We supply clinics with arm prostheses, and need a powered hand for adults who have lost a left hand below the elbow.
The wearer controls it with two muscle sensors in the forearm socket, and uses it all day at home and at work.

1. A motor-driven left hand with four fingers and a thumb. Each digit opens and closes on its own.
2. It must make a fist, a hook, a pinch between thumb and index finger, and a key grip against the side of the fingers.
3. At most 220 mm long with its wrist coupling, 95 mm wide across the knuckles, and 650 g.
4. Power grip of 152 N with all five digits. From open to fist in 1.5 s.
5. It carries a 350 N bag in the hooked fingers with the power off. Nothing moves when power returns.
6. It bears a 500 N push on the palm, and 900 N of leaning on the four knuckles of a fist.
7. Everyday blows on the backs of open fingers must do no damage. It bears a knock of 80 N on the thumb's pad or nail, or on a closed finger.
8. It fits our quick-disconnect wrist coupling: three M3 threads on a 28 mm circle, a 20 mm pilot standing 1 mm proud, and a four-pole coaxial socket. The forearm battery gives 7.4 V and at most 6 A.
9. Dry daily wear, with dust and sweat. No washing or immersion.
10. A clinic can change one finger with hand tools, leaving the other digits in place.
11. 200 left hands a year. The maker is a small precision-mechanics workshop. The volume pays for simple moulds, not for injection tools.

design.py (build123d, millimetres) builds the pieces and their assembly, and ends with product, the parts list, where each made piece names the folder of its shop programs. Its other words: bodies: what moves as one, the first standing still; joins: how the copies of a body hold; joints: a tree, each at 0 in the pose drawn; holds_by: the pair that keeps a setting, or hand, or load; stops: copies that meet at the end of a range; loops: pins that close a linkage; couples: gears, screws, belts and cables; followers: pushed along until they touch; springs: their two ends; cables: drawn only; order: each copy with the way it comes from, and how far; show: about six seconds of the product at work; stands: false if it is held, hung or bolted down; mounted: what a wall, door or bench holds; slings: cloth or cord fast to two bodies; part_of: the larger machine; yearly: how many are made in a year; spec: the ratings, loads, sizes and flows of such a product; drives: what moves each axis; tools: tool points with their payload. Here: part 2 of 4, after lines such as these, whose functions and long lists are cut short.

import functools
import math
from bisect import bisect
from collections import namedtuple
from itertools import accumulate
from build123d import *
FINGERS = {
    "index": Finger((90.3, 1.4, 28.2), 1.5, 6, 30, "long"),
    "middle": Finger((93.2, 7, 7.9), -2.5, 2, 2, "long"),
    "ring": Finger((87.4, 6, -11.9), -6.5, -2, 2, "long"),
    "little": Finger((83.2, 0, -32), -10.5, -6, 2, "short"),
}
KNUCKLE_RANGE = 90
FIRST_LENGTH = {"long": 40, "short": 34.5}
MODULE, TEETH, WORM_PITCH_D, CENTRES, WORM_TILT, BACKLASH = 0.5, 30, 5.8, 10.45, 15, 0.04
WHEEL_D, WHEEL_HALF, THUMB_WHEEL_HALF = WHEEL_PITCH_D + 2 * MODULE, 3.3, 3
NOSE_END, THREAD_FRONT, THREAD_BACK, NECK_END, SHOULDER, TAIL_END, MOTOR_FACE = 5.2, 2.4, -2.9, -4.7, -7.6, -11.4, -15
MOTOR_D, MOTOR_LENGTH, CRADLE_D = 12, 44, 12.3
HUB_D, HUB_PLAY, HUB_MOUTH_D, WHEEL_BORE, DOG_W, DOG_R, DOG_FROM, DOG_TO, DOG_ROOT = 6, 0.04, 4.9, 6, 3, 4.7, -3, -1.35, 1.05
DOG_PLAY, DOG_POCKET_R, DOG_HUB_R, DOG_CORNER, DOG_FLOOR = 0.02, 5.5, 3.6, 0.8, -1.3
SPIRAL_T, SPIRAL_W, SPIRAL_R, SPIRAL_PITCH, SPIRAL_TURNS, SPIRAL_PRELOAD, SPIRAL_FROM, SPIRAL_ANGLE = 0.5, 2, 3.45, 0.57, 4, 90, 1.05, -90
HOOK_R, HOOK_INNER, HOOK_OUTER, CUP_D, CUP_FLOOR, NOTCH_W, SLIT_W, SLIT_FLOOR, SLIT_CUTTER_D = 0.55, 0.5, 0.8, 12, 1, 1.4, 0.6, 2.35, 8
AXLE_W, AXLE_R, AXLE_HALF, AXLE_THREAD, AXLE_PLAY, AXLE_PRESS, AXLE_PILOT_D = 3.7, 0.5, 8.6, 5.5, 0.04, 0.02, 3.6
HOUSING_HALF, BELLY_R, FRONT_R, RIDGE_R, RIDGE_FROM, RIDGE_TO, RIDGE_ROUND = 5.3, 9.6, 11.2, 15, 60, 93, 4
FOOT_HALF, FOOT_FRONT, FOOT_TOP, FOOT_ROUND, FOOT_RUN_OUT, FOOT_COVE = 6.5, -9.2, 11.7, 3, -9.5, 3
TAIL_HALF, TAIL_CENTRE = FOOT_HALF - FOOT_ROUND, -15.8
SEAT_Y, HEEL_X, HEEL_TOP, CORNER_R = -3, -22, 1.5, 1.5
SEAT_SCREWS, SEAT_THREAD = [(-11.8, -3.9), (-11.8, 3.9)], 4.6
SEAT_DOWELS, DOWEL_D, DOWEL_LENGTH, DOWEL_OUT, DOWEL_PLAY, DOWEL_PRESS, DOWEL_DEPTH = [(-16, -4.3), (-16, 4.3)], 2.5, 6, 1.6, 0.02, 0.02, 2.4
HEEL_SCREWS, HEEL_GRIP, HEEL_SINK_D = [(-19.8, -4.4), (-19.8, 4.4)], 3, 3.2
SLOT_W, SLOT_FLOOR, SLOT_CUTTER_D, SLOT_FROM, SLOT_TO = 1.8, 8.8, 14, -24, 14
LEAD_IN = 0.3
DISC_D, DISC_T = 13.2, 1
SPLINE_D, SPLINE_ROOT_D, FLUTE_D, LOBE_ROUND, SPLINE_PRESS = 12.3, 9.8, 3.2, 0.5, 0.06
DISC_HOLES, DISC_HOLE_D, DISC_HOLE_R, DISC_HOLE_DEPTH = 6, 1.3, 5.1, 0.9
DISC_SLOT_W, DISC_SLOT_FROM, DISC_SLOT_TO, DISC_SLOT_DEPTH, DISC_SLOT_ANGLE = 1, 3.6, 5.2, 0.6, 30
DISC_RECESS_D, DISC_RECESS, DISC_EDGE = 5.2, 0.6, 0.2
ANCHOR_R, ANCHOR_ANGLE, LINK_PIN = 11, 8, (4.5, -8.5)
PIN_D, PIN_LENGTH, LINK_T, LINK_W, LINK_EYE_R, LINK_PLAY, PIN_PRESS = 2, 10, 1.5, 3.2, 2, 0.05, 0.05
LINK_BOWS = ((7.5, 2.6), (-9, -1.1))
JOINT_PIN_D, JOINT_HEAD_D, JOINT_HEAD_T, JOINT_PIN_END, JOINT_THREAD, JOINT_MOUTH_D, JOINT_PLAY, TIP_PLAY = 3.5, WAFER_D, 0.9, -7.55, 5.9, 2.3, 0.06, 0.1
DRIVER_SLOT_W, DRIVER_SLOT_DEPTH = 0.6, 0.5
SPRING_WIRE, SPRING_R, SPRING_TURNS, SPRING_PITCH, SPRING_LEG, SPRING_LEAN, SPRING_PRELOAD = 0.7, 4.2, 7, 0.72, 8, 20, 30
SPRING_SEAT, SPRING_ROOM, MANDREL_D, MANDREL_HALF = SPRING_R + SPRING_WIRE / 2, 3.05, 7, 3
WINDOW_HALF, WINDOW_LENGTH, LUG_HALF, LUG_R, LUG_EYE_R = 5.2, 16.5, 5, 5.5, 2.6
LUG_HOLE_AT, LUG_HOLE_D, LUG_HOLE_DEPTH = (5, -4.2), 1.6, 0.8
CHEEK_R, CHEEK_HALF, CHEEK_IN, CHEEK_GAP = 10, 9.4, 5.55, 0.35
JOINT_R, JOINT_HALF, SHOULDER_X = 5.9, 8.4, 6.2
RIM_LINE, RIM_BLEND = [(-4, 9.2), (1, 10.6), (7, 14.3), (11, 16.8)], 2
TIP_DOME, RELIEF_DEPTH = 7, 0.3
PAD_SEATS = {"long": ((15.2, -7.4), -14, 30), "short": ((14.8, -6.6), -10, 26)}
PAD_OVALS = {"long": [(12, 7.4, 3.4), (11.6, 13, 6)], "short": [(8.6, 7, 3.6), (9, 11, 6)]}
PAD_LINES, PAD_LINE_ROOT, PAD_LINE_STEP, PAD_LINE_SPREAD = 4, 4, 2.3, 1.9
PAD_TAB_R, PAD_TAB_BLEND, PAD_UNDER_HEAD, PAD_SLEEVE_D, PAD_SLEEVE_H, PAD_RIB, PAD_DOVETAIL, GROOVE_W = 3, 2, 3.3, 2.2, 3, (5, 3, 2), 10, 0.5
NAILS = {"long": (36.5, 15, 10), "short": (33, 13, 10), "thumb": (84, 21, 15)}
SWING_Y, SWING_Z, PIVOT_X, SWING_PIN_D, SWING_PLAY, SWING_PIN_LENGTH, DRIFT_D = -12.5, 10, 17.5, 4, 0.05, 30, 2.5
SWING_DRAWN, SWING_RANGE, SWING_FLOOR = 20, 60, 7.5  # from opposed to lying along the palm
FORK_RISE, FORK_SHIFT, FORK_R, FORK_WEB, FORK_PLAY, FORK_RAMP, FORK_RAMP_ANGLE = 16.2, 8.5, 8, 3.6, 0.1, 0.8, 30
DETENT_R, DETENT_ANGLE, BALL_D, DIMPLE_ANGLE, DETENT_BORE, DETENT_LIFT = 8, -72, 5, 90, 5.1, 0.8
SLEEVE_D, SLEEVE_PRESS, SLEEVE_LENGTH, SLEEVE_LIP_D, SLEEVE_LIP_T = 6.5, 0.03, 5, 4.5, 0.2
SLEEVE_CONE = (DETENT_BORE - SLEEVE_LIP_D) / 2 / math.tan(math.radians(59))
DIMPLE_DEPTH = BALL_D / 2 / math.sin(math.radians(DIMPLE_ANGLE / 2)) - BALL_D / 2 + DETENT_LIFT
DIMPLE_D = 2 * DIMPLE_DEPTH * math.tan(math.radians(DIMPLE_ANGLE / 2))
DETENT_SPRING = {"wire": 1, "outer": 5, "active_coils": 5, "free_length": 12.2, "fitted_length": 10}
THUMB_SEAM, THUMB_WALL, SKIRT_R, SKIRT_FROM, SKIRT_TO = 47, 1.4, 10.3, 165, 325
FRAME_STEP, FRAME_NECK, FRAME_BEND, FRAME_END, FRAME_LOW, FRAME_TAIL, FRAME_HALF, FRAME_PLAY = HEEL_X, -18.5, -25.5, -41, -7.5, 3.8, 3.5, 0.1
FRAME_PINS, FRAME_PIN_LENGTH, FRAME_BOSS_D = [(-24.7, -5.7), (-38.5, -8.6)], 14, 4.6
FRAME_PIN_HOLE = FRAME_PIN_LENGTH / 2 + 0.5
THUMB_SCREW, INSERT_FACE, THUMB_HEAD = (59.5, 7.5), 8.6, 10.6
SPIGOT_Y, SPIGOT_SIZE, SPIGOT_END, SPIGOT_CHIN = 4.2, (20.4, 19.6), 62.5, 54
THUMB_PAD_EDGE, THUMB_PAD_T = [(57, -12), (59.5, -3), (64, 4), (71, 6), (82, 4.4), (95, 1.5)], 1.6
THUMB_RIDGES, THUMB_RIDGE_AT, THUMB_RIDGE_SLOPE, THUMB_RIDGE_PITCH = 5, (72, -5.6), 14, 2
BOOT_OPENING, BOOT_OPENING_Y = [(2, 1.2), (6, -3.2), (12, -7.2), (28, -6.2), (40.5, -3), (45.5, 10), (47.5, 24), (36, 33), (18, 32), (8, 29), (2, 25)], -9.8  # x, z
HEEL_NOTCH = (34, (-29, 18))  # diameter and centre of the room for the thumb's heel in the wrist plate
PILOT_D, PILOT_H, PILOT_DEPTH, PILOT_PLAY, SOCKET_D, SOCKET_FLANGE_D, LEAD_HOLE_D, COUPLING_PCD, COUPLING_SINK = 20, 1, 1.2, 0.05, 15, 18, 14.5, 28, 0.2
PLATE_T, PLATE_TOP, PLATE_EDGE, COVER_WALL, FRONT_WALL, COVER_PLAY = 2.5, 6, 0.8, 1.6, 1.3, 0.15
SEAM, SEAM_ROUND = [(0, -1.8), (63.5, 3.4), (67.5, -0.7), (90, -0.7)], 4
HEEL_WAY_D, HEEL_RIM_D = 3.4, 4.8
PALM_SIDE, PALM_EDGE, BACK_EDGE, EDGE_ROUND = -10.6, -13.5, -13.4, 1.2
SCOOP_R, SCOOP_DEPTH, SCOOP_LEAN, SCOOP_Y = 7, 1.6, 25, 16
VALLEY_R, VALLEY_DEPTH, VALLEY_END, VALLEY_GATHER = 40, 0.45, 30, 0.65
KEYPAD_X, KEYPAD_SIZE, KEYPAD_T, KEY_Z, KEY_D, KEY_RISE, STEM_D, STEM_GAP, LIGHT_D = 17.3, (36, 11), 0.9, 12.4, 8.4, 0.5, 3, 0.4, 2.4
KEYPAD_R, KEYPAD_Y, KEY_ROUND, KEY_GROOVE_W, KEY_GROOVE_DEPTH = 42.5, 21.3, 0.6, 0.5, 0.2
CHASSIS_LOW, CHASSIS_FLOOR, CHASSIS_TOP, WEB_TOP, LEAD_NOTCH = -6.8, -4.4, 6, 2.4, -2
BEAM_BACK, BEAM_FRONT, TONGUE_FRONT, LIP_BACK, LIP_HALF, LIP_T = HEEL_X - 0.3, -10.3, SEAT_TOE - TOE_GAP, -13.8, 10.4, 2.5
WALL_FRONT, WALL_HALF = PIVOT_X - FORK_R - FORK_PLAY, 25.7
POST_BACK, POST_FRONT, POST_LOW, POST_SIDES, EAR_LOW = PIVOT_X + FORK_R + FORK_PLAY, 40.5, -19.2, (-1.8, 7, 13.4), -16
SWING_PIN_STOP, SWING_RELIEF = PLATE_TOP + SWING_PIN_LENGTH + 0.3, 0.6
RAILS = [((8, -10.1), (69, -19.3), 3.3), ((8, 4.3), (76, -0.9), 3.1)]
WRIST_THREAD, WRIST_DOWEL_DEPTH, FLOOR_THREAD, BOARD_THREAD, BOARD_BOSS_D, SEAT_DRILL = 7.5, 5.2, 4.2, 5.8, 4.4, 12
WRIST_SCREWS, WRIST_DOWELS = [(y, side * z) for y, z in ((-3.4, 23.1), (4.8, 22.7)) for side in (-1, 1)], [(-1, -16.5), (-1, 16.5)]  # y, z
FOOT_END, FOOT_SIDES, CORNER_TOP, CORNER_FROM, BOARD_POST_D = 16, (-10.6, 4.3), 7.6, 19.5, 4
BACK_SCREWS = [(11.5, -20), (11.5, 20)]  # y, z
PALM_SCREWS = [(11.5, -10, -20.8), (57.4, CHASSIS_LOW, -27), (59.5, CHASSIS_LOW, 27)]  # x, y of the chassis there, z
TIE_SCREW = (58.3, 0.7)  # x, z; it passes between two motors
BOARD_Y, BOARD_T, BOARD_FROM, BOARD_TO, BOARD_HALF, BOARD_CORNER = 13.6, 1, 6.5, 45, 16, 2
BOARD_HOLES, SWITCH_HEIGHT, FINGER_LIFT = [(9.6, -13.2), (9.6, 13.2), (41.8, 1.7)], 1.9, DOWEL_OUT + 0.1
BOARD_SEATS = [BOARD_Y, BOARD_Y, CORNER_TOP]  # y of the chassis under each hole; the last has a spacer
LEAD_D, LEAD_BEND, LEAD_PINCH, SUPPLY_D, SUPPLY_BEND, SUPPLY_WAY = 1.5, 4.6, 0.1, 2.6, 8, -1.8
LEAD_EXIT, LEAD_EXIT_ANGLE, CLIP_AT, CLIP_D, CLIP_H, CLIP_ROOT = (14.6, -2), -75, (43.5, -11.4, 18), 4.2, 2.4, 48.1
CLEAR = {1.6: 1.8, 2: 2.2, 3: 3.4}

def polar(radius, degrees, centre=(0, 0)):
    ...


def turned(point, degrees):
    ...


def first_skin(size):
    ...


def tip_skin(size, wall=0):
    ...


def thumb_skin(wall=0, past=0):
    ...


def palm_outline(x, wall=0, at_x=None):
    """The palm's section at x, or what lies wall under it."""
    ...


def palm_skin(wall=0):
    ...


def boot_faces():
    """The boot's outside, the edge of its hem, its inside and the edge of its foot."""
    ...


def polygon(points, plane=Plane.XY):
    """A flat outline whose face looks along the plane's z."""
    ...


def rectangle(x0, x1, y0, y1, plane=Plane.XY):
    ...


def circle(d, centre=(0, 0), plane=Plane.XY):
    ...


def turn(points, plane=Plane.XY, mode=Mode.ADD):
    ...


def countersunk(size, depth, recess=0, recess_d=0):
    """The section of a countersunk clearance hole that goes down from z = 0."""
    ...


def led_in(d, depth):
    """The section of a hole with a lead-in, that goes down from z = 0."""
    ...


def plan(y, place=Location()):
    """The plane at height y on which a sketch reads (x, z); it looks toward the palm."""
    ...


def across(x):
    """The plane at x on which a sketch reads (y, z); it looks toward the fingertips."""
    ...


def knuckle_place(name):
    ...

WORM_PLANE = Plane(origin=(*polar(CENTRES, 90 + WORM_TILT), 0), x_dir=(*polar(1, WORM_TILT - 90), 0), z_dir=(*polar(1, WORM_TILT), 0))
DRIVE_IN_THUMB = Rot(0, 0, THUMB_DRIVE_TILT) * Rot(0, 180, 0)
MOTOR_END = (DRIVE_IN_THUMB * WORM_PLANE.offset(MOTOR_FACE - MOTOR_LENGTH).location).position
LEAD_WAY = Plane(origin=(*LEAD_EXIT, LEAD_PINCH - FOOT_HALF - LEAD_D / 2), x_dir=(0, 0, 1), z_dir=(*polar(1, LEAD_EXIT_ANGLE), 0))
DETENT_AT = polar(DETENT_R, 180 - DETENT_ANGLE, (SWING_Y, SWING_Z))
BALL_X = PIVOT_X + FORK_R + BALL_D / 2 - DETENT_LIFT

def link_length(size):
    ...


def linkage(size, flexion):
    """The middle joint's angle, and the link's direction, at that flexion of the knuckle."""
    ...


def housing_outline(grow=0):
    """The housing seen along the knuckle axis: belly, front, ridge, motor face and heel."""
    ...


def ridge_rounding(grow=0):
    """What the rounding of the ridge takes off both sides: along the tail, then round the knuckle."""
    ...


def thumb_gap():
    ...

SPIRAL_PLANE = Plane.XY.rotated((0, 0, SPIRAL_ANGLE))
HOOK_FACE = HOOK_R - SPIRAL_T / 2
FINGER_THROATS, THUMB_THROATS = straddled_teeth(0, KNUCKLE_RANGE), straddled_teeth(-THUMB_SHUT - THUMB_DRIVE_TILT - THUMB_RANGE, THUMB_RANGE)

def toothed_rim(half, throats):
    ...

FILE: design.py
def journals():
    """The section of a hub as it is turned, with a lead-in for the axle at each end."""
    d = HUB_D - HUB_PLAY
    end = [(AXLE_PILOT_D, CHEEK_IN - (HUB_MOUTH_D - AXLE_PILOT_D) / 2), (HUB_MOUTH_D, CHEEK_IN), (d - 2 * LEAD_IN, CHEEK_IN), (d, CHEEK_IN - LEAD_IN)]
    return [*end, *[(d, -z) for d, z in end[::-1]]]


@functools.cache
def make_thumb_wheel():  # one piece with its journals, and pressed on its axle, so that the thumb has only the play of the teeth
    with BuildPart() as wheel:
        add(toothed_rim(THUMB_WHEEL_HALF, THUMB_THROATS))
        extrude(circle(AXLE_PILOT_D), amount=CHEEK_IN, both=True, mode=Mode.SUBTRACT)
        extrude(Pos(0, 0, DOG_FLOOR) * thumb_gap(), amount=WHEEL_HALF, dir=(0, 0, -1), mode=Mode.SUBTRACT)
        turn(journals())
        extrude(axle_section(-AXLE_PRESS), amount=CHEEK_IN, both=True, mode=Mode.SUBTRACT)
    return wheel.part


def axle_section(play=0):
    with BuildSketch() as axle:
        RectangleRounded(AXLE_W + play, AXLE_W + play, AXLE_R + play / 2)
    return axle.sketch.face()


def dog_section():
    with BuildSketch() as dogs:
        Circle(DOG_R)
        Rectangle(2 * DOG_R, DOG_W, mode=Mode.INTERSECT)
        Circle((HUB_D - HUB_PLAY) / 2)
        fillet([v for v in dogs.vertices() if abs(abs(v.Y) - DOG_W / 2) < 0.01 and abs(v.X) < HUB_D / 2], DOG_ROOT)
    return dogs.sketch.face()


@functools.cache
def make_dog_hub():  # hardened to 45 HRC, as its wall is only 0.5 thick at the square's corners and under the slit
    with BuildPart() as hub:
        turn(journals())
        extrude(Pos(0, 0, DOG_FROM) * dog_section(), amount=DOG_TO - DOG_FROM, dir=(0, 0, 1))
        extrude(axle_section(AXLE_PLAY), amount=CHEEK_IN, both=True, mode=Mode.SUBTRACT)
        # the slit for the spiral's inner hook, as the saw leaves it
        with BuildSketch(plan(-HOOK_FACE, SPIRAL_PLANE.location)):
            with Locations((SLIT_FLOOR + SLIT_CUTTER_D / 2, CUP_FLOOR + CHEEK_IN / 2)):
                SlotCenterToCenter(CHEEK_IN, SLIT_CUTTER_D, rotation=90)
        extrude(amount=SLIT_W, mode=Mode.SUBTRACT)
    return hub.part


SPIRAL_RADII = [SPIRAL_R + SPIRAL_PITCH * (2 * k + 1) / 4 for k in range(2 * SPIRAL_TURNS)]


def spiral_path():
    """The middle of the spiral's strip: inner hook, half turns, outer hook."""
    with BuildLine(SPIRAL_PLANE.offset(SPIRAL_FROM + SPIRAL_W / 2)) as path:
        strip = Line((SPIRAL_R - HOOK_R - HOOK_INNER, -HOOK_R), (SPIRAL_R - HOOK_R, -HOOK_R))
        for radius, angle in ((HOOK_R, 90), *((r, 180) for r in SPIRAL_RADII), (HOOK_R, -90)):
            strip = JernArc(strip @ 1, strip % 1, radius, angle)
        Line(strip @ 1, strip @ 1 + (strip % 1) * HOOK_OUTER)
    return path.wire()


@functools.cache
def make_relief_spring():
    path = spiral_path()
    with BuildPart() as spiral:
        with BuildSketch(Plane(origin=path @ 0, x_dir=(0, 0, 1), z_dir=path % 0)):
            Rectangle(SPIRAL_W, SPIRAL_T)
        sweep(path=path)
    return spiral.part


@functools.cache
def make_axle():
    with BuildPart() as axle:
        extrude(axle_section(), amount=AXLE_HALF, both=True)
        chamfer([edge for end in (0, -1) for edge in axle.faces().sort_by(Axis.Z)[end].edges()], LEAD_IN)
        turn([(0, -AXLE_HALF), (2, -AXLE_HALF), (2, AXLE_THREAD - AXLE_HALF), (1.6, AXLE_THREAD - AXLE_HALF), (1.6, AXLE_HALF - AXLE_THREAD), (2, AXLE_HALF - AXLE_THREAD), (2, AXLE_HALF), (0, AXLE_HALF)],
             mode=Mode.SUBTRACT)
    return axle.part


def disc_spline(play=0):
    """The boss of a hub disc, or with play the hole in a cheek."""
    with BuildSketch() as spline:
        Circle((SPLINE_D + play) / 2)
        with PolarLocations((SPLINE_ROOT_D + FLUTE_D) / 2, DISC_HOLES, 180 / DISC_HOLES):
            Circle((FLUTE_D - play) / 2, mode=Mode.SUBTRACT)
        fillet([v for v in spline.vertices() if abs(v.Y) > 0.1 and abs(math.hypot(v.X, v.Y) - (SPLINE_D + play) / 2) < 0.001], LOBE_ROUND + play / 2)
    return spline.sketch.face()


@functools.cache
def make_hub_disc():
    face = Plane.XY.offset(CHEEK_HALF)
    with BuildPart() as disc:
        turn([(0, CHEEK_HALF - DISC_T), (DISC_D, CHEEK_HALF - DISC_T), (DISC_D, CHEEK_HALF - DISC_EDGE), (DISC_D - 2 * DISC_EDGE, CHEEK_HALF), (0, CHEEK_HALF)])
        extrude(Pos(0, 0, CHEEK_IN) * disc_spline(), amount=CHEEK_HALF - DISC_T - CHEEK_IN, dir=(0, 0, 1))
        chamfer(disc.faces().sort_by(Axis.Z)[0].edges(), LEAD_IN)
        extrude(axle_section(AXLE_PLAY), amount=CHEEK_HALF, dir=(0, 0, 1), mode=Mode.SUBTRACT)
        chamfer(disc.faces().sort_by(Axis.Z)[0].inner_wires()[0].edges(), LEAD_IN)
        extrude(circle(DISC_RECESS_D, plane=face), amount=-DISC_RECESS, mode=Mode.SUBTRACT)
        with BuildSketch(face):
            with PolarLocations(DISC_HOLE_R, DISC_HOLES):
                Circle(DISC_HOLE_D / 2)
        extrude(amount=-DISC_HOLE_DEPTH, mode=Mode.SUBTRACT)
        with BuildSketch(face):
            with PolarLocations((DISC_SLOT_FROM + DISC_SLOT_TO) / 2, 2, DISC_SLOT_ANGLE):
                SlotCenterToCenter(DISC_SLOT_TO - DISC_SLOT_FROM, DISC_SLOT_W)
        extrude(amount=-DISC_SLOT_DEPTH, mode=Mode.SUBTRACT)
    return disc.part


# ---------------------------------------------------------------- fingers


def first_segment_rooms(size):
    """All that is hollow in a first segment: the fork round the housing, the link's tunnel and the window."""
    length = FIRST_LENGTH[size]
    with BuildPart() as rooms:
        extrude(housing_outline(CHEEK_GAP), amount=CHEEK_IN, both=True)
        add(ridge_rounding(CHEEK_GAP), mode=Mode.SUBTRACT)
        with BuildSketch(plan(0)):
            with Locations((-8.5, 0)):
                SlotOverall(31, 2 * CHEEK_IN)
        extrude(amount=-2 * RIDGE_R)
        with BuildSketch(plan(0)):
            with Locations((-8.5, 0)):
                RectangleRounded(32, 2 * CHEEK_IN, 0.8)
        extrude(amount=2 * RIDGE_R)
        extrude(polygon([(5, -5), (5, 12.2), (12, 11.4), (17, 9), (length - 9.5, SPRING_SEAT), (length - 9.5, -5)]), amount=2.4, both=True)
        with BuildSketch(plan(SPRING_SEAT)):
            with Locations((length, 0)):
                RectangleRounded(2 * WINDOW_LENGTH, 2 * WINDOW_HALF, 1.2)
        extrude(amount=RIDGE_R)
        with BuildSketch(plan(0)):
            with Locations((length + 5, 0)):
                RectangleRounded(2 * (5 + LUG_R + 0.3), 2 * WINDOW_HALF, 0.8)
        extrude(amount=-RIDGE_R)
    return rooms.part


def first_segment(size):
    length = FIRST_LENGTH[size]
    joint = Plane.XY.shift_origin((length, 0, 0))
    with BuildPart() as first:
        add(first_skin(size))
        add(first_segment_rooms(size), mode=Mode.SUBTRACT)
        # the flat rim round the knuckle's opening, which runs out into the cheeks
        with BuildSketch():
            with BuildLine():
                Spline(*RIM_LINE)
                Polyline(RIM_LINE[-1], (RIM_LINE[0][0], RIM_LINE[-1][1]), RIM_LINE[0])
            make_face()
        extrude(amount=CHEEK_R, both=True, mode=Mode.SUBTRACT)
        # the flats on which the tip's shoulder stops when the finger is shut
        extrude(polygon([(length, -SHOULDER_X), (length - 12, -SHOULDER_X), (length - 22, -SHOULDER_X - 2), (length, -SHOULDER_X - 2)]), amount=CHEEK_HALF, both=True, mode=Mode.SUBTRACT)
        head, bore, seat = JOINT_HALF - JOINT_HEAD_T, JOINT_PIN_D + JOINT_PLAY, JOINT_HEAD_D + 0.2
        for side in (1, -1):
            extrude(circle(DISC_D + 0.2, plane=Plane.XY.offset(side * (CHEEK_HALF - DISC_T))), amount=side * 3, mode=Mode.SUBTRACT)
            extrude(Pos(0, 0, side * (CHEEK_HALF - DISC_T - LEAD_IN)) * disc_spline(-SPLINE_PRESS), amount=LEAD_IN, dir=(0, 0, side), taper=-30, mode=Mode.SUBTRACT)
        extrude(disc_spline(-SPLINE_PRESS), amount=CHEEK_HALF, both=True, mode=Mode.SUBTRACT)
        turn([(0, 12), (seat, 12), (seat, head), (bore, head), (bore, -head), (seat, -head), (seat, -12), (0, -12)], joint, Mode.SUBTRACT)
        # the rim blends into the back
        back = first.faces().filter_by(GeomType.BSPLINE).sort_by(SortBy.AREA)[-1]
        rim = first.faces().filter_by(GeomType.EXTRUSION).sort_by(SortBy.AREA)[-2:].edges()
        fillet([edge for edge in back.edges() if edge in rim], RIM_BLEND)
    return first.part


@functools.cache
def make_first_segment():
    return first_segment("long")


@functools.cache
def make_little_first_segment():
    return first_segment("short")


def pad_plane(size):
    """The pad's seat, from its screw toward the fingertip; it looks out of the pad's side."""
    (x, y), slope, _ = PAD_SEATS[size]
    return Plane(origin=(x, y, 0), x_dir=(*polar(1, slope), 0), z_dir=(*polar(1, slope - 90), 0))


def pad_outline(size):
    with BuildSketch() as outline:
        with Locations((20.5, 0)):
            RectangleRounded(40, 19, 8)
        Circle(PAD_TAB_R)
        fillet([outline.vertices().sort_by_distance((0, side * PAD_TAB_R, 0))[0] for side in (1, -1)], PAD_TAB_BLEND)
    return pad_plane(size) * outline.sketch.face()


def pad_rib(size):
    """The dovetail on the seat, over which the pad is pushed."""
    start, width, height = PAD_RIB
    end = PAD_SEATS[size][2] - 10
    with BuildPart() as rib:
        with BuildSketch(pad_plane(size)):
            with Locations(((start + end) / 2, 0)):
                SlotOverall(end - start, width)
        extrude(amount=height, taper=-PAD_DOVETAIL)
    return rib.part


def relief(size, outline):
    """A shallow mark of that outline in a tip's skin."""
    with BuildPart() as mark:
        extrude(outline, amount=12)
        add(tip_skin(size, RELIEF_DEPTH), mode=Mode.SUBTRACT)
    return mark.part


def nail(size, plane):
    """The nail's outline, raised from a plane that lies inside the tip and looks toward its back."""
    x, length, width = NAILS[size]
    with BuildSketch(plane) as outline:
        with Locations((x - plane.origin.X, 0)):
            RectangleRounded(length, width, width * 0.42)
    return relief(size, outline.sketch)


def pad_grooves(size):
    middle, length, width = PAD_OVALS[size][-1]
    with BuildSketch(pad_plane(size).offset(1)) as pattern:
        for k in range(PAD_LINES, 0, -1):
            for grow, mode in ((GROOVE_W, Mode.ADD), (-GROOVE_W, Mode.SUBTRACT)):
                half, bend = (width + k * PAD_LINE_SPREAD + grow) / 2, middle + k * PAD_LINE_STEP
                with BuildLine():
                    nose = EllipticalCenterArc((bend, 0), (length + grow) / 2, half, start_angle=-90, arc_size=180)
                    Polyline(nose @ 1, (PAD_LINE_ROOT, half), (PAD_LINE_ROOT, -half), nose @ 0)
                make_face(mode=mode)
        for middle, length, width in PAD_OVALS[size][::-1]:
            with Locations((middle, 0)):
                Ellipse((length + GROOVE_W) / 2, (width + GROOVE_W) / 2)
                Ellipse((length - GROOVE_W) / 2, (width - GROOVE_W) / 2, mode=Mode.SUBTRACT)
    return relief(size, pattern.sketch)


def tip_lug():
    """The lug of a tip, round the middle joint and the link's pin."""
    toward = math.degrees(math.atan2(LINK_PIN[1], LINK_PIN[0])) - math.degrees(math.acos((LUG_R - LUG_EYE_R) / math.hypot(*LINK_PIN)))
    with BuildSketch() as lug:
        with BuildLine():
            ThreePointArc(polar(LUG_R, 86), polar(LUG_R, 170), polar(LUG_R, toward))
            Line(polar(LUG_R, toward), polar(LUG_EYE_R, toward, LINK_PIN))
            ThreePointArc(polar(LUG_EYE_R, toward, LINK_PIN), polar(LUG_EYE_R, -105, LINK_PIN), polar(LUG_EYE_R, -72, LINK_PIN))
            Polyline(polar(LUG_EYE_R, -72, LINK_PIN), (10, -9), (10, 3), polar(LUG_R, 86))
        make_face()
    return lug.sketch.face()


def tip_segment(size):
    lean = linkage(size, KNUCKLE_RANGE)[0] - 90
    with BuildPart() as tip:
        add(tip_skin(size))
        extrude(polygon([turned(p, lean) for p in ((SHOULDER_X, -15), (SHOULDER_X, 10), (-5, 10), (-5, -15))]), amount=10, both=True, mode=Mode.SUBTRACT)
        extrude(tip_lug(), amount=LUG_HALF, both=True)
        extrude(pad_outline(size), amount=12, mode=Mode.SUBTRACT)
        add(pad_rib(size))
        extrude(circle(2.6, plane=pad_plane(size)), amount=-4, mode=Mode.SUBTRACT)
        add(nail(size, -pad_plane(size).offset(-2.6)), mode=Mode.SUBTRACT)
        extrude(rectangle(-LUG_R, SPRING_SEAT + 0.3, -LUG_R - 0.1, 7), amount=SPRING_ROOM, both=True, mode=Mode.SUBTRACT)
        extrude(rectangle(0, SPRING_LEG + 1, SPRING_SEAT - 1.6, SPRING_SEAT, Plane.XY.rotated((0, 0, -SPRING_LEAN))), amount=-SPRING_ROOM, mode=Mode.SUBTRACT)  # room for the spring's leg
        extrude(polygon([(-6, -3), (5, -3), (7.2, -6), (7.2, -12), (-6, -12)]), amount=SLOT_W / 2, both=True, mode=Mode.SUBTRACT)
        extrude(circle(JOINT_PIN_D + TIP_PLAY), amount=LUG_HALF, both=True, mode=Mode.SUBTRACT)
        extrude(circle(PIN_D - PIN_PRESS, LINK_PIN), amount=LUG_HALF, both=True, mode=Mode.SUBTRACT)
        for side in (1, -1):
            extrude(circle(LUG_HOLE_D, LUG_HOLE_AT, Plane.XY.offset(side * LUG_HALF)), amount=-side * LUG_HOLE_DEPTH, mode=Mode.SUBTRACT)
    return tip.part


@functools.cache
def make_tip_segment():
    return tip_segment("long")


@functools.cache
def make_little_tip_segment():
    return tip_segment("short")


def pad_blank(size):
    """A pad before its rib pocket and screw hole."""
    with BuildPart() as blank:
        extrude(pad_outline(size), amount=12)
        add(tip_skin(size), mode=Mode.INTERSECT)
        add(pad_grooves(size), mode=Mode.SUBTRACT)
    return blank.part


PAD_SCREW_HOLE = [(0, 0), (PAD_SLEEVE_D, 0), (PAD_SLEEVE_D, PAD_UNDER_HEAD), (3.2, PAD_UNDER_HEAD), (3.2, 9), (0, 9)]


def pad(size):
    with BuildPart() as grip:
        add(pad_blank(size))
        add(pad_rib(size), mode=Mode.SUBTRACT)
        turn(PAD_SCREW_HOLE, pad_plane(size), Mode.SUBTRACT)
    return grip.part


@functools.cache
def make_finger_pad():
    return pad("long")


@functools.cache
def make_little_pad():
    return pad("short")


def link(size):
    length = link_length(size)
    with BuildPart() as bar:
        with BuildSketch():
            with BuildLine(mode=Mode.PRIVATE):
                middle = Spline((0, 0), *[(x % length, y) for x, y in LINK_BOWS], (length, 0))
            SlotArc(middle, LINK_W)
            with Locations((0, 0), (length, 0)):
                Circle(LINK_EYE_R)
                Circle((PIN_D + LINK_PLAY) / 2, mode=Mode.SUBTRACT)
        extrude(amount=LINK_T / 2, both=True)
    return bar.part


@functools.cache
def make_link():
    return link("long")


@functools.cache
def make_little_link():
    return link("short")


@functools.cache
def make_joint_pin():
    head = JOINT_HALF - JOINT_HEAD_T
    with BuildPart() as pin:
        turn([(0, JOINT_HALF), (JOINT_HEAD_D - 0.4, JOINT_HALF), (JOINT_HEAD_D, JOINT_HALF - 0.2), (JOINT_HEAD_D, head), (JOINT_PIN_D, head), (JOINT_PIN_D, JOINT_PIN_END + LEAD_IN),
              (JOINT_PIN_D - 2 * LEAD_IN, JOINT_PIN_END), (JOINT_MOUTH_D, JOINT_PIN_END), (2, JOINT_PIN_END + JOINT_MOUTH_D / 2 - 1), (2, JOINT_PIN_END + JOINT_THREAD), (0, JOINT_PIN_END + JOINT_THREAD)])
        extrude(rectangle(-3, 3, -DRIVER_SLOT_W / 2, DRIVER_SLOT_W / 2, Plane.XY.offset(JOINT_HALF)), amount=-DRIVER_SLOT_DEPTH, mode=Mode.SUBTRACT)
    return pin.part

def spring_path(bend):
    """The return spring's wire in the first segment's frame, about the middle joint, wound on by bend."""
    height = (SPRING_TURNS + (SPRING_LEAN + bend) / 360) * SPRING_PITCH
    coil = Plane(origin=(0, 0, height / 2), x_dir=(0, 1, 0), z_dir=(0, 0, -1)) * Edge.make_helix(SPRING_PITCH, height, SPRING_R)
    way_in, way_out = (Vector(t.X, t.Y, 0).normalized() for t in (coil % 0, coil % 1))
    return [Edge.make_line(coil @ 0 - way_in * SPRING_LEG, coil @ 0), coil, Edge.make_line(coil @ 1, coil @ 1 + way_out * SPRING_LEG)]


def return_spring(name):
    legs_and_coil = spring_path(linkage("long", FINGERS[name].flexion)[0])
    count = SPRING_TURNS * 12
    points = [legs_and_coil[0] @ (k / 6) for k in range(6)] + [legs_and_coil[1] @ (k / count) for k in range(count)] + [legs_and_coil[2] @ (k / 4) for k in range(5)]
    with BuildPart() as spring:
        path = Edge.make_spline(points)
        sweep(circle(SPRING_WIRE, plane=Plane(origin=path @ 0, z_dir=path % 0)), Wire([path]))
    return spring.part


@functools.cache
def make_return_spring():
    return return_spring("middle")


@functools.cache
def make_index_return_spring():
    return return_spring("index")


# ---------------------------------------------------------------- thumb


def on_fork(radius, angle):
    """(y, z) in the fork's frame of a point that lies at angle from the palm's side toward the thumb's side of the swing axis."""
    return polar(radius, SWING_DRAWN - angle, (-FORK_RISE, -FORK_SHIFT))


def on_flat(facing, along):
    """(y, z) in the fork's frame of a point on the stop flat that looks that way."""
    return on_fork(math.hypot(SWING_FLOOR, along), facing + math.degrees(math.atan2(along, SWING_FLOOR)))


FORK_HALF = CHEEK_HALF - DISC_T
RAMP_EDGE = [(-FORK_RISE - 0.5, FORK_HALF), on_flat(180, 9)]


def fork_section():
    """The fork seen along the swing axis: two cheeks on a rocker, whose two flats are its stops."""
    web = FORK_WEB - FORK_RISE
    with BuildSketch() as outline:
        add(polygon([(FORK_R, FORK_HALF), *RAMP_EDGE, on_flat(180, 2.5), on_flat(180 - SWING_RANGE, -2.5), on_flat(180 - SWING_RANGE, -5.5), (web, -FORK_HALF - 3), (web, -FORK_HALF),
                     (FORK_R, -FORK_HALF), (FORK_R, -CHEEK_IN), (web, -CHEEK_IN), (web, CHEEK_IN), (FORK_R, CHEEK_IN)]))
        fillet([outline.vertices().sort_by_distance((web, z, 0))[0] for z in (-FORK_HALF, -CHEEK_IN, CHEEK_IN)], 2.1)
    return outline.sketch.face()


DIMPLES = [on_fork(DETENT_R, DETENT_ANGLE - turn_by) for turn_by in (0, SWING_RANGE)]


@functools.cache
def make_thumb_fork():
    with BuildPart() as fork:
        extrude(across(0) * fork_section(), amount=FORK_R, both=True)
        with BuildSketch():
            add(rectangle(-FORK_R - 1, FORK_R + 1, 0, FORK_R + 1))
            Circle(FORK_R, mode=Mode.SUBTRACT)
        extrude(amount=CHEEK_HALF, both=True, mode=Mode.SUBTRACT)
        extrude(axle_section(-AXLE_PRESS), amount=FORK_HALF, both=True, mode=Mode.SUBTRACT)
        turn([(0, FORK_HALF), (HUB_MOUTH_D, FORK_HALF), (0, FORK_HALF - HUB_MOUTH_D / 2)], mode=Mode.SUBTRACT)
        start, end = (Vector(FORK_R, *at) for at in RAMP_EDGE)
        ramp = Plane(origin=(start + end) / 2, x_dir=(1, 0, 0), z_dir=end - start)
        inward = math.copysign(1, ramp.to_local_coords(Vector(0, 0, 0)).Y) / math.tan(math.radians(FORK_RAMP_ANGLE))
        extrude(polygon([(0, inward * FORK_RAMP), (-2 * FORK_RAMP, -inward * FORK_RAMP), (0, -inward * FORK_RAMP)], ramp), amount=2 * FORK_R, both=True, mode=Mode.SUBTRACT)
        extrude(circle(SWING_PIN_D + SWING_PLAY, on_fork(0, 0), across(0)), amount=FORK_R, both=True, mode=Mode.SUBTRACT)
        for at in DIMPLES:
            turn([(0, 0), (DIMPLE_D, 0), (0, -DIMPLE_DEPTH)], across(FORK_R).shift_origin((FORK_R, *at)), Mode.SUBTRACT)
    return fork.part


def spigot(start, grow=0):
    """The end of the thumb's base that goes into the tip, cut back on the pad's side."""
    end = SPIGOT_END + grow
    with BuildPart() as stub:
        with BuildSketch(across(start)):
            with Locations((SPIGOT_Y, 0)):
                RectangleRounded(SPIGOT_SIZE[0] + 2 * grow, SPIGOT_SIZE[1] + 2 * grow, 9.4 + grow)
        extrude(amount=SPIGOT_END + abs(grow) - start)
        if grow >= 0:
            extrude(polygon([(SPIGOT_CHIN + grow, -10), (SPIGOT_CHIN + grow, -2), (end, SPIGOT_Y), (end + 1, SPIGOT_Y), (end + 1, -10)]), amount=12, both=True, mode=Mode.SUBTRACT)
    return stub.part


def fork_sweep():
    """The wedge of the thumb's underside through which the fork passes."""
    return polygon([(0, 0), polar(30, SKIRT_FROM), polar(50, -110), polar(30, SKIRT_TO)])


FRAME_TOP = SEAT_Y - (FRAME_BEND - FRAME_END) * math.tan(math.radians(WORM_TILT))


def frame_outline(grow=0):
    """The thumb's frame seen along the hinge: lip, seat, and a tail that follows the motor."""
    with BuildSketch() as outline:
        add(polygon([(TONGUE_FRONT, SEAT_Y), (FRAME_BEND, SEAT_Y), (FRAME_END, FRAME_TOP), (FRAME_END, FRAME_TOP - FRAME_TAIL), (FRAME_NECK, FRAME_LOW), (LIP_BACK, FRAME_LOW), (LIP_BACK, SEAT_Y - LIP_T),
                     (TONGUE_FRONT, SEAT_Y - LIP_T)]))
        fillet(outline.vertices().sort_by_distance((FRAME_NECK, FRAME_LOW, 0))[0], 2 * CORNER_R)
        if grow:
            offset(amount=grow)
    return outline.sketch.face()


@functools.cache
def make_thumb_frame():
    with BuildPart() as frame:
        extrude(frame_outline(), amount=FOOT_HALF, both=True)
        for side in (1, -1):
            extrude(rectangle(FRAME_END, FRAME_STEP, 2 * FRAME_LOW, 0, Plane.XY.offset(side * FRAME_HALF)), amount=side * FOOT_HALF, mode=Mode.SUBTRACT)
        for at in FRAME_PINS:
            extrude(circle(PIN_D, at), amount=FOOT_HALF, both=True, mode=Mode.SUBTRACT)
        seat_holes(Location())
    return frame.part


def thumb_room():
    """The inside of the thumb's base, less the bosses for the frame's pins and for the inserts, and the block that pinches the lead."""
    drive = Plane(DRIVE_IN_THUMB)
    with BuildPart() as room:
        add(thumb_skin(THUMB_WALL, -2))
        with BuildSketch(drive):
            with Locations(*[(x, y - 4) for x, y in FRAME_PINS]):
                SlotCenterToCenter(8, FRAME_BOSS_D, rotation=90)
        extrude(amount=15, both=True, mode=Mode.SUBTRACT)
        extrude(rectangle(-8, -LEAD_PINCH / 2 + LEAD_D / 2 - FRAME_PLAY, -2, 2, LEAD_WAY), amount=10, mode=Mode.SUBTRACT)
        extrude(drive * frame_outline(2 * FRAME_PLAY), amount=FRAME_HALF + FRAME_PLAY, both=True)
        add(spigot(THUMB_SEAM - 4, -1.2))
        for side in (1, -1):
            extrude(circle(5.4, THUMB_SCREW, Plane.XY.offset(side * (INSERT_FACE - 3))), amount=side * 6, mode=Mode.SUBTRACT)
        extrude(circle(MOTOR_D + 0.5, plane=Plane(DRIVE_IN_THUMB * WORM_PLANE.offset(MOTOR_FACE).location)), amount=-MOTOR_LENGTH - 4)
        extrude(polygon([polar(RIDGE_R + 0.15, RIDGE_TO), polar(RIDGE_R + 0.15, RIDGE_TO, polar(20, RIDGE_TO + 90)), (-20, 10), (0, 10)], drive), amount=2.6, both=True)
        extrude(circle(2 * FORK_R + 0.6), amount=FORK_HALF + 0.4, both=True)
        extrude(fork_sweep(), amount=FORK_HALF + 0.4, both=True)
    return room.part


@functools.cache
def thumb_base():
    with BuildPart() as base:
        add(thumb_skin())
        add(spigot(THUMB_SEAM - 1))
        add(thumb_room(), mode=Mode.SUBTRACT)
        with BuildSketch():
            add(fork_sweep())
            Circle(SKIRT_R, mode=Mode.SUBTRACT)
        extrude(amount=15, both=True, mode=Mode.SUBTRACT)
        for at in FRAME_PINS:
            extrude(circle(PIN_D - PIN_PRESS, at, Plane(DRIVE_IN_THUMB)), amount=FRAME_PIN_HOLE, both=True, mode=Mode.SUBTRACT)
        for side in (1, -1):
            turn([(0, -3.1), (3, -3.1), (3, 0), (5, 0), (5, 3), (0, 3)], Plane(origin=(*THUMB_SCREW, side * INSERT_FACE), z_dir=(0, 0, side)), Mode.SUBTRACT)
        # the lead is laid in through a slit from the seam
        with BuildSketch(LEAD_WAY.offset(-1)):
            with Locations((-LEAD_WAY.origin.Z / 2, 0)):
                SlotCenterToCenter(-LEAD_WAY.origin.Z, LEAD_D)
        extrude(amount=12, mode=Mode.SUBTRACT)
    return base.part


def thumb_shell(side):
    with BuildPart() as shell:
        add(thumb_base())
        extrude(rectangle(-30, 80, -30, 30, Plane.XY.offset(side * 0.05)), amount=-side * 20, mode=Mode.SUBTRACT)
    return shell.part


@functools.cache
def make_inner_thumb_shell():
    return thumb_shell(1)


@functools.cache
def make_outer_thumb_shell():
    return thumb_shell(-1)


def thumb_pad_side():
    """All that lies on the pad's side of its edge, seen along the thumb's hinge."""
    with BuildPart() as side:
        with BuildSketch():
            with BuildLine():
                Spline(*THUMB_PAD_EDGE)
                Polyline(THUMB_PAD_EDGE[-1], (THUMB_PAD_EDGE[-1][0], THUMB_PAD_EDGE[0][1]), THUMB_PAD_EDGE[0])
            make_face()
        extrude(amount=15, both=True)
    return side.part


def thumb_pad_seat():
    """What the tip gives up to its pad."""
    with BuildPart() as seat:
        add(thumb_pad_side())
        add(tip_skin("thumb", THUMB_PAD_T), mode=Mode.SUBTRACT)
    return seat.part


@functools.cache
def make_thumb_tip():
    with BuildPart() as tip:
        add(tip_skin("thumb"))
        add(thumb_pad_seat(), mode=Mode.SUBTRACT)
        add(nail("thumb", Plane(origin=(80, 5.4, 0), x_dir=(*polar(1, -9), 0), z_dir=(*polar(1, 81), 0))), mode=Mode.SUBTRACT)
        add(spigot(THUMB_SEAM, 0.1), mode=Mode.SUBTRACT)
        extrude(circle(MOTOR_D + 0.8, (MOTOR_END.Y, 0), across(THUMB_SEAM)), amount=MOTOR_END.X + 1.5 - THUMB_SEAM, mode=Mode.SUBTRACT)
        with BuildSketch():
            with Locations((SPIGOT_END, 6)):
                RectangleRounded(11, 13, 5)
        extrude(amount=2, both=True, mode=Mode.SUBTRACT)  # room for the motor's lead
        for side in (1, -1):
            turn(countersunk(2, 3, 0, 4.9), Plane(origin=(*THUMB_SCREW, side * THUMB_HEAD), z_dir=(0, 0, side)), Mode.SUBTRACT)
    return tip.part


@functools.cache
def thumb_pad_blank():
    """The thumb's pad before it is hollowed for the tip."""
    with BuildPart() as grooves:
        with BuildSketch(Plane(origin=(*THUMB_RIDGE_AT, 0), x_dir=(*polar(1, THUMB_RIDGE_SLOPE), 0))):
            with Locations(*[(0, k * THUMB_RIDGE_PITCH) for k in range(THUMB_RIDGES)]):
                Rectangle(50, GROOVE_W)
        extrude(amount=14, both=True)
        add(tip_skin("thumb", RELIEF_DEPTH), mode=Mode.SUBTRACT)
    with BuildPart() as blank:
        add(tip_skin("thumb"))
        add(thumb_pad_side(), mode=Mode.INTERSECT)
        add(grooves.part, mode=Mode.SUBTRACT)
    return blank.part


@functools.cache
def make_thumb_pad():
    with BuildPart() as grip:
        add(thumb_pad_blank())
        add(tip_skin("thumb", THUMB_PAD_T), mode=Mode.SUBTRACT)
    return grip.part


@functools.cache
def make_thumb_boot():
    with BuildPart() as boot:
        add(Solid(Shell(boot_faces())).fix())
    return boot.part


@functools.cache
def make_detent_spring():
    with BuildPart() as spring:
        outer, inner = DETENT_SPRING["outer"], DETENT_SPRING["outer"] - 2 * DETENT_SPRING["wire"]
        turn([(inner, 0), (outer, 0), (outer, DETENT_SPRING["fitted_length"]), (inner, DETENT_SPRING["fitted_length"])])
    return spring.part


@functools.cache
def make_detent_sleeve():
    d = SLEEVE_D + SLEEVE_PRESS
    with BuildPart() as sleeve:
        turn([(SLEEVE_LIP_D, 0), (d, 0), (d, SLEEVE_LENGTH - 2 * LEAD_IN), (d - 0.2, SLEEVE_LENGTH), (DETENT_BORE, SLEEVE_LENGTH), (DETENT_BORE, SLEEVE_LIP_T + SLEEVE_CONE), (SLEEVE_LIP_D, SLEEVE_LIP_T)])
    return sleeve.part


SPRING_FROM = BALL_X + math.sqrt((BALL_D / 2) ** 2 - (DETENT_SPRING["outer"] / 2 - DETENT_SPRING["wire"]) ** 2)
DETENT_FLOOR = SPRING_FROM + DETENT_SPRING["fitted_length"]


# ---------------------------------------------------------------- palm

COUPLING_SCREWS = [polar(COUPLING_PCD / 2, 120 * k) for k in range(3)]


def facing(x, at, way):
    """The plane at x through at = (y, z), looking along x (way = 1) or against it."""
    return Plane(origin=(x, *at), z_dir=(way, 0, 0))


def spigot_of_plate():
    return Face(palm_outline(PLATE_T, COVER_WALL + COVER_PLAY))


@functools.cache
def make_wrist_plate():
    with BuildPart() as plate:
        extrude(Face(palm_outline(PLATE_T)), amount=PLATE_T, dir=(-1, 0, 0))
        chamfer(plate.edges().group_by(Axis.X)[0], PLATE_EDGE)
        extrude(spigot_of_plate(), amount=PLATE_TOP - PLATE_T, dir=(1, 0, 0))
        extrude(circle(*HEEL_NOTCH, across(PLATE_T)), amount=PLATE_TOP, mode=Mode.SUBTRACT)
        extrude(circle(PILOT_D + PILOT_PLAY, plane=across(0)), amount=PILOT_DEPTH, mode=Mode.SUBTRACT)
        extrude(circle(LEAD_HOLE_D, plane=across(0)), amount=PLATE_TOP, mode=Mode.SUBTRACT)
        for at in COUPLING_SCREWS:
            turn(countersunk(3, PLATE_TOP, COUPLING_SINK), facing(PLATE_TOP, at, 1), Mode.SUBTRACT)
        for size, places in ((3, WRIST_SCREWS), (2, BACK_SCREWS)):
            for at in places:
                turn(countersunk(size, PLATE_TOP), facing(0, at, -1), Mode.SUBTRACT)
        for at in WRIST_DOWELS:
            turn(led_in(DOWEL_D + DOWEL_PLAY, PLATE_TOP), facing(PLATE_TOP, at, 1), Mode.SUBTRACT)
    return plate.part


def beam_sides(name):
    """How far a finger's piece of the knuckle beam reaches to each side of the finger; the lower seats run in under their higher neighbours."""
    return {"index": (-11.5, FOOT_HALF), "middle": (-9.6, 9.6), "ring": (-9.6, 11.5), "little": (-FOOT_HALF, 11.5)}[name]


def on_plan(name, x, z):
    """(x, z) in the hand's frame of a point in the plane of a finger's seat."""
    p = (knuckle_place(name) * Pos(x, SEAT_Y, z)).position
    return p.X, p.Z


def seat_outline(name):
    """A finger's seat, with a tongue between the finger's cheeks that leaves an edge in front of the screws."""
    left, right = beam_sides(name)
    tongue = [(BEAM_FRONT, -HOUSING_HALF), (TONGUE_FRONT, 1 - HOUSING_HALF), (TONGUE_FRONT, HOUSING_HALF - 1), (BEAM_FRONT, HOUSING_HALF)]
    return [(BEAM_BACK, left), (BEAM_FRONT, left), *tongue, (BEAM_FRONT, right), (BEAM_BACK, right)]


def lip_room(name):
    """The room under a seat's lip, seen along the finger. Its roof leans with the seat, and levels out at the deep end, where the cutter stops."""
    roll = FINGERS[name].roll
    side, under = math.copysign(1, roll), SEAT_Y - LIP_T
    run_out = (under - (LIP_HALF - FOOT_HALF) * math.tan(math.radians(abs(roll))), -side * LIP_HALF)
    roof = [turned(p, roll) for p in ((under, side * LIP_HALF), (under, -side * FOOT_HALF), run_out)]
    return knuckle_place(name) * Rot(-roll, 0, 0) * polygon([*roof, (-16, roof[-1][1]), (-16, roof[0][1])], across(LIP_BACK))


def rail_outline(start, end, width):
    return [(start[0], start[1] - width / 2), (end[0], end[1] - width / 2), (end[0], end[1] + width / 2), (start[0], start[1] + width / 2)]


def web_outline(a, b):
    """The web between two neighbouring seats."""
    return [on_plan(a, BEAM_BACK, -7.4), on_plan(a, LIP_BACK - 1, -7.4), on_plan(b, LIP_BACK - 1, 7.4), on_plan(b, BEAM_BACK, 7.4)]


NEIGHBOURS = list(zip(FINGERS, list(FINGERS)[1:]))
FLOOR_OUTLINE = [(53.5, -32.8), on_plan("little", *seat_outline("little")[0]), (68, -20), (72, -2), (76, 17), on_plan("index", *seat_outline("index")[-1]), (58, 31.8), (52, 24), (52, 2), (53.6, -7), (51.5, -17)]


def raised(outline, low, high, mode=Mode.ADD, place=Location()):
    """A prism of the chassis between two heights."""
    extrude(polygon(outline, plan(high, place)) if isinstance(outline, list) else plan(high, place) * outline, amount=high - low, mode=mode)


def oblong(x0, x1, z0, z1):
    return [(x0, z0), (x1, z0), (x1, z1), (x0, z1)]


def seat_holes(place):
    """The holes for a housing's screws and dowels, square to its seat."""
    for d, places in ((CLEAR[1.6], SEAT_SCREWS), (DOWEL_D - DOWEL_PRESS, SEAT_DOWELS)):
        for at in places:
            extrude(circle(d, at, plan(SEAT_Y, place)), amount=SEAT_DRILL, mode=Mode.SUBTRACT)
    for x, z in HEEL_SCREWS:
        turn([(0, 0), (CLEAR[1.6], 0), (CLEAR[1.6], HEEL_GRIP), (HEEL_SINK_D, HEEL_GRIP), (HEEL_SINK_D, SEAT_DRILL), (0, SEAT_DRILL)], plan(SEAT_Y, place * Pos(x, 0, z)), Mode.SUBTRACT)


@functools.cache
def make_chassis():
    with BuildPart() as chassis:
        for name in FINGERS:
            extrude(polygon(seat_outline(name), plan(SEAT_Y, knuckle_place(name))), amount=14, dir=(0, -1, 0))
        raised(oblong(0, 100, -50, 50), -30, CHASSIS_LOW, Mode.SUBTRACT)
        raised(oblong(PLATE_TOP, WALL_FRONT, -WALL_HALF, WALL_HALF), CHASSIS_LOW, CHASSIS_TOP)
        for side, inner in zip((-1, 1), FOOT_SIDES):
            raised(oblong(PLATE_TOP, FOOT_END, side * WALL_HALF, inner), CHASSIS_LOW, CHASSIS_TOP)
            raised(oblong(PLATE_TOP, FOOT_END, side * WALL_HALF, side * CORNER_FROM), CHASSIS_TOP, CORNER_TOP)
        for rail in RAILS:
            raised(rail_outline(*rail), CHASSIS_LOW, CHASSIS_TOP)
        for x, z in BOARD_HOLES[:2]:
            raised(oblong(PLATE_TOP, x, z - BOARD_POST_D / 2, z + BOARD_POST_D / 2), CHASSIS_TOP, BOARD_Y)
            raised(circle(BOARD_POST_D, (x, z)), CHASSIS_TOP, BOARD_Y)
        raised(circle(BOARD_BOSS_D, BOARD_HOLES[2]), CHASSIS_LOW, BOARD_SEATS[2])
        raised(circle(4.6, TIE_SCREW), CHASSIS_LOW, CHASSIS_TOP)
        raised(FLOOR_OUTLINE, CHASSIS_LOW, CHASSIS_FLOOR)
        for a, b in NEIGHBOURS:
            raised(web_outline(a, b), CHASSIS_LOW, WEB_TOP)
        raised([on_plan("ring", x, z) for x, z in ((HEEL_X, -5.4), (HEEL_X, -9), (HEEL_X - 3.6, -9))], CHASSIS_LOW, WEB_TOP)
        for name in FINGERS:
            extrude(lip_room(name), amount=-LIP_BACK, mode=Mode.SUBTRACT)
            seat_holes(knuckle_place(name))
        # the thumb's cradle: ear, floor and post
        raised(oblong(PLATE_TOP, POST_BACK + 3, 3, 17), CHASSIS_LOW, SWING_Y + SWING_FLOOR + 3)
        raised(oblong(PLATE_TOP, WALL_FRONT, SWING_Z - 3.8, SWING_Z + 3.8), EAR_LOW, CHASSIS_LOW)
        for sides, low in ((POST_SIDES[:2], POST_LOW), (POST_SIDES[1:], EAR_LOW)):
            raised(oblong(POST_BACK, POST_FRONT, *sides), low, SWING_Y + SWING_FLOOR)
        raised(oblong(WALL_FRONT, POST_BACK, -4, 20), POST_LOW, SWING_Y + SWING_FLOOR, Mode.SUBTRACT)
        # the swing pin lies between the wrist plate and a step, beyond which a drift can reach it
        relief = SWING_PIN_STOP + SWING_RELIEF
        turn([(0, 0), (SWING_PIN_D, 0), (SWING_PIN_D, SWING_PIN_STOP), (SWING_PIN_D - 0.2, SWING_PIN_STOP), (SWING_PIN_D - 0.2, relief), (DRIFT_D, relief), (DRIFT_D, POST_FRONT), (0, POST_FRONT)],
             facing(0, (SWING_Y, SWING_Z), 1), Mode.SUBTRACT)
        turn([(0, 0), (SLEEVE_D + 2 * LEAD_IN, 0), (SLEEVE_D, LEAD_IN), (SLEEVE_D, SLEEVE_LENGTH), (DETENT_BORE, SLEEVE_LENGTH), (DETENT_BORE, DETENT_FLOOR - POST_BACK), (0, DETENT_FLOOR - POST_BACK)],
             facing(POST_BACK, DETENT_AT, 1), Mode.SUBTRACT)
        x, y, z = PALM_SCREWS[0]
        raised(circle(5.4, (x, z)), y, CHASSIS_LOW)
        for x, y, z in PALM_SCREWS:
            raised(circle(2, (x, z)), y, y + FLOOR_THREAD, Mode.SUBTRACT)
        raised(circle(CLEAR[2], TIE_SCREW), CHASSIS_LOW, CHASSIS_TOP, Mode.SUBTRACT)
        for at, y in zip(BOARD_HOLES, BOARD_SEATS):
            raised(circle(2, at), y - BOARD_THREAD, y, Mode.SUBTRACT)
        for at in WRIST_SCREWS:
            extrude(circle(3, at, across(PLATE_TOP)), amount=WRIST_THREAD, mode=Mode.SUBTRACT)
        for at in WRIST_DOWELS:
            turn(led_in(DOWEL_D - DOWEL_PRESS, WRIST_DOWEL_DEPTH), facing(PLATE_TOP, at, -1), Mode.SUBTRACT)
        raised(oblong(PLATE_TOP, WALL_FRONT, SUPPLY_WAY - 2.5, SUPPLY_WAY + 2.5), LEAD_NOTCH, CHASSIS_TOP, Mode.SUBTRACT)
    return chassis.part


def knuckle_line(edge, wall=0, sides=None):
    """All that lies beyond a cover's front edge, which steps from knuckle to knuckle; with wall, beyond the inside of its front wall."""
    flank = lambda name, side: [on_plan(name, x - wall, side * z) for x, z in ([(edge, FOOT_HALF), (sides, FOOT_HALF + 4), (sides, 20)] if sides else [(edge, 20)])]
    steps = []
    for a, b in NEIGHBOURS:
        ahead = FINGERS[a].knuckle[0] > FINGERS[b].knuckle[0]
        steps += [on_plan(a, edge - wall, wall - 7.6 if ahead else -10.2 - wall), on_plan(b, edge - wall, 10.2 + wall if ahead else 7.6 - wall)]
    with BuildSketch() as beyond:
        add(polygon([*flank("index", 1)[::-1], *steps, *flank("little", -1), (100, -55), (100, 50)]))
        if not wall:
            fillet([beyond.vertices().sort_by_distance((*p, 0))[0] for p in steps], EDGE_ROUND)
    return beyond.sketch.face()


SCOOP_PLACES = [tuple((p + q) / 2 for p, q in zip(on_plan(a, BACK_EDGE, -10), on_plan(b, BACK_EDGE, 10))) for a, b in NEIGHBOURS]


def scoops(wall=0):
    """The hollows in the back cover's edge between the knuckles."""
    with BuildPart() as hollows:
        for x, z in SCOOP_PLACES:
            extrude(circle(2 * (SCOOP_R + wall), plane=Plane(origin=(x + SCOOP_R - SCOOP_DEPTH, SCOOP_Y, z), z_dir=(*polar(1, 90 + SCOOP_LEAN), 0))), amount=12, both=True)
    return hollows.part


def valley(x, z):
    """The hollow in the back that starts at that scoop."""
    back, centres = palm_skin().faces().sort_by(SortBy.AREA)[-1], []
    for share in (-0.1, 0.5, 1.1):
        point, normal = max(back.find_intersection_points(Axis((x + share * (VALLEY_END - x), 0, z * (1 - share * (1 - VALLEY_GATHER))), (0, 1, 0))), key=lambda hit: hit[0].Y)
        centres.append(point + normal * (VALLEY_R - VALLEY_DEPTH * (1 - share**2)))
    with BuildPart() as hollow:
        path = Edge.make_three_point_arc(*centres)
        sweep(circle(2 * VALLEY_R, plane=Plane(origin=path @ 0, x_dir=(path % 0).cross(Vector(0, 0, 1)) * -1, z_dir=path % 0)), path)
    return hollow.part


def side_of_seam(side):
    """All that lies on the back's side (1) or the palm's side (-1) of the seam."""
    with BuildSketch() as half:
        add(polygon([*[(x, y - side * 0.05) for x, y in SEAM], (SEAM[-1][0], side * 40), (SEAM[0][0], side * 40)]))
        fillet([half.vertices().sort_by_distance((*p, 0))[0] for p in SEAM[1:-1]], SEAM_ROUND)
    return half.sketch.face()


def cover_room(edge, bosses, sides=None):
    """The inside of the covers, less the bosses and the front wall."""
    with BuildPart() as room:
        add(palm_skin(COVER_WALL))
        raised(knuckle_line(edge, FRONT_WALL, sides), -30, 30, Mode.SUBTRACT)
        add(bosses, mode=Mode.SUBTRACT)
    return room.part


def heel_ways(d, mode=Mode.ADD):
    """Round ways from the fingers' seats through the palm cover, in line with the heel screws."""
    for name in FINGERS:
        for at in HEEL_SCREWS:
            extrude(circle(d, at, plan(SEAT_Y, knuckle_place(name))), amount=2 * SEAT_DRILL, mode=mode)


@functools.cache
def make_palm_cover():
    floor = 1
    posts = [*PALM_SCREWS, (TIE_SCREW[0], CHASSIS_LOW, TIE_SCREW[1])]
    with BuildPart() as bosses:
        for x, y, z in posts:
            raised(circle(6, (x, z)), -25, y)
        heel_ways(HEEL_RIM_D)
    with BuildPart() as cover:
        add(palm_skin())
        raised(knuckle_line(PALM_EDGE, sides=PALM_SIDE), -30, 30, Mode.SUBTRACT)
        extrude(side_of_seam(1), amount=50, both=True, mode=Mode.SUBTRACT)
        add(cover_room(PALM_EDGE, bosses.part, PALM_SIDE), mode=Mode.SUBTRACT)
        raised([on_plan("index", 0, 7.2), on_plan("index", -25, 7.2), on_plan("little", -25, -7.2), on_plan("little", 0, -7.2), (95, 0)], CHASSIS_LOW - 0.15, 10, Mode.SUBTRACT)
        with BuildSketch(plan(BOOT_OPENING_Y)):
            with BuildLine():
                Spline(*BOOT_OPENING)
                Line(BOOT_OPENING[-1], BOOT_OPENING[0])
            make_face()
        extrude(amount=20, mode=Mode.SUBTRACT)
        x, y, z = CLIP_AT
        with BuildSketch(plan(y + CLIP_H / 2)):
            add(circle(CLIP_D, (x, z)))
            add(rectangle(x, CLIP_ROOT, z - CLIP_D / 2, z + CLIP_D / 2))
            add(circle(LEAD_D, (x, z)), mode=Mode.SUBTRACT)
            add(rectangle(x - 0.4 * LEAD_D, x + 0.4 * LEAD_D, z, z + CLIP_D), mode=Mode.SUBTRACT)
        extrude(amount=CLIP_H)
        for x, y, z in posts:
            turn([(0, -1), (CLEAR[2], -1), (CLEAR[2], floor), (4.1, floor), (4.1, 12), (0, 12)], plan(y, Pos(x, 0, z)), Mode.SUBTRACT)
        heel_ways(HEEL_WAY_D, Mode.SUBTRACT)
    return cover.part


def keypad_seat(over=0):
    """The cylinder on which the keypad lies, or one that much larger."""
    return circle(2 * (KEYPAD_R + over), (KEYPAD_Y - KEYPAD_R, 0), across(0))


def keypad_strip(play, low, high):
    """The keypad's outline, between two heights over its seat."""
    with BuildPart() as strip:
        with BuildSketch(plan(BOARD_Y)):
            with Locations((KEYPAD_X, 0)):
                SlotOverall(KEYPAD_SIZE[0] + play, KEYPAD_SIZE[1] + play, rotation=90)
        extrude(amount=-20)
        extrude(keypad_seat(high), amount=2 * KEYPAD_X, mode=Mode.INTERSECT)
        extrude(keypad_seat(low), amount=2 * KEYPAD_X, mode=Mode.SUBTRACT)
    return strip.part

def foot_room(name):
    """The room that a housing's foot and tail take in the back cover; it widens on the side to which the foot leans, so that the cover lifts straight off."""
    top, widening = FOOT_TOP - FOOT_ROUND, 20 * math.tan(math.radians(FINGERS[name].roll))
    with BuildPart() as room:
        with BuildSketch(across(HEEL_X + 2.4)):
            add(polygon([(top, -TAIL_HALF), (top, TAIL_HALF), (top - 20, TAIL_HALF + max(widening, 0)), (top - 20, min(widening, 0) - TAIL_HALF)]))
            offset(amount=FOOT_ROUND + 0.25)
        extrude(amount=12)
        with BuildSketch(plan(8)):
            with Locations((TAIL_CENTRE + 5, 0)):
                SlotCenterToCenter(10, 2 * TAIL_HALF + 0.4)
        extrude(amount=-12)
        extrude(circle(CRADLE_D + 0.1, plane=WORM_PLANE.offset(MOTOR_FACE)), amount=-10)
    return room.part
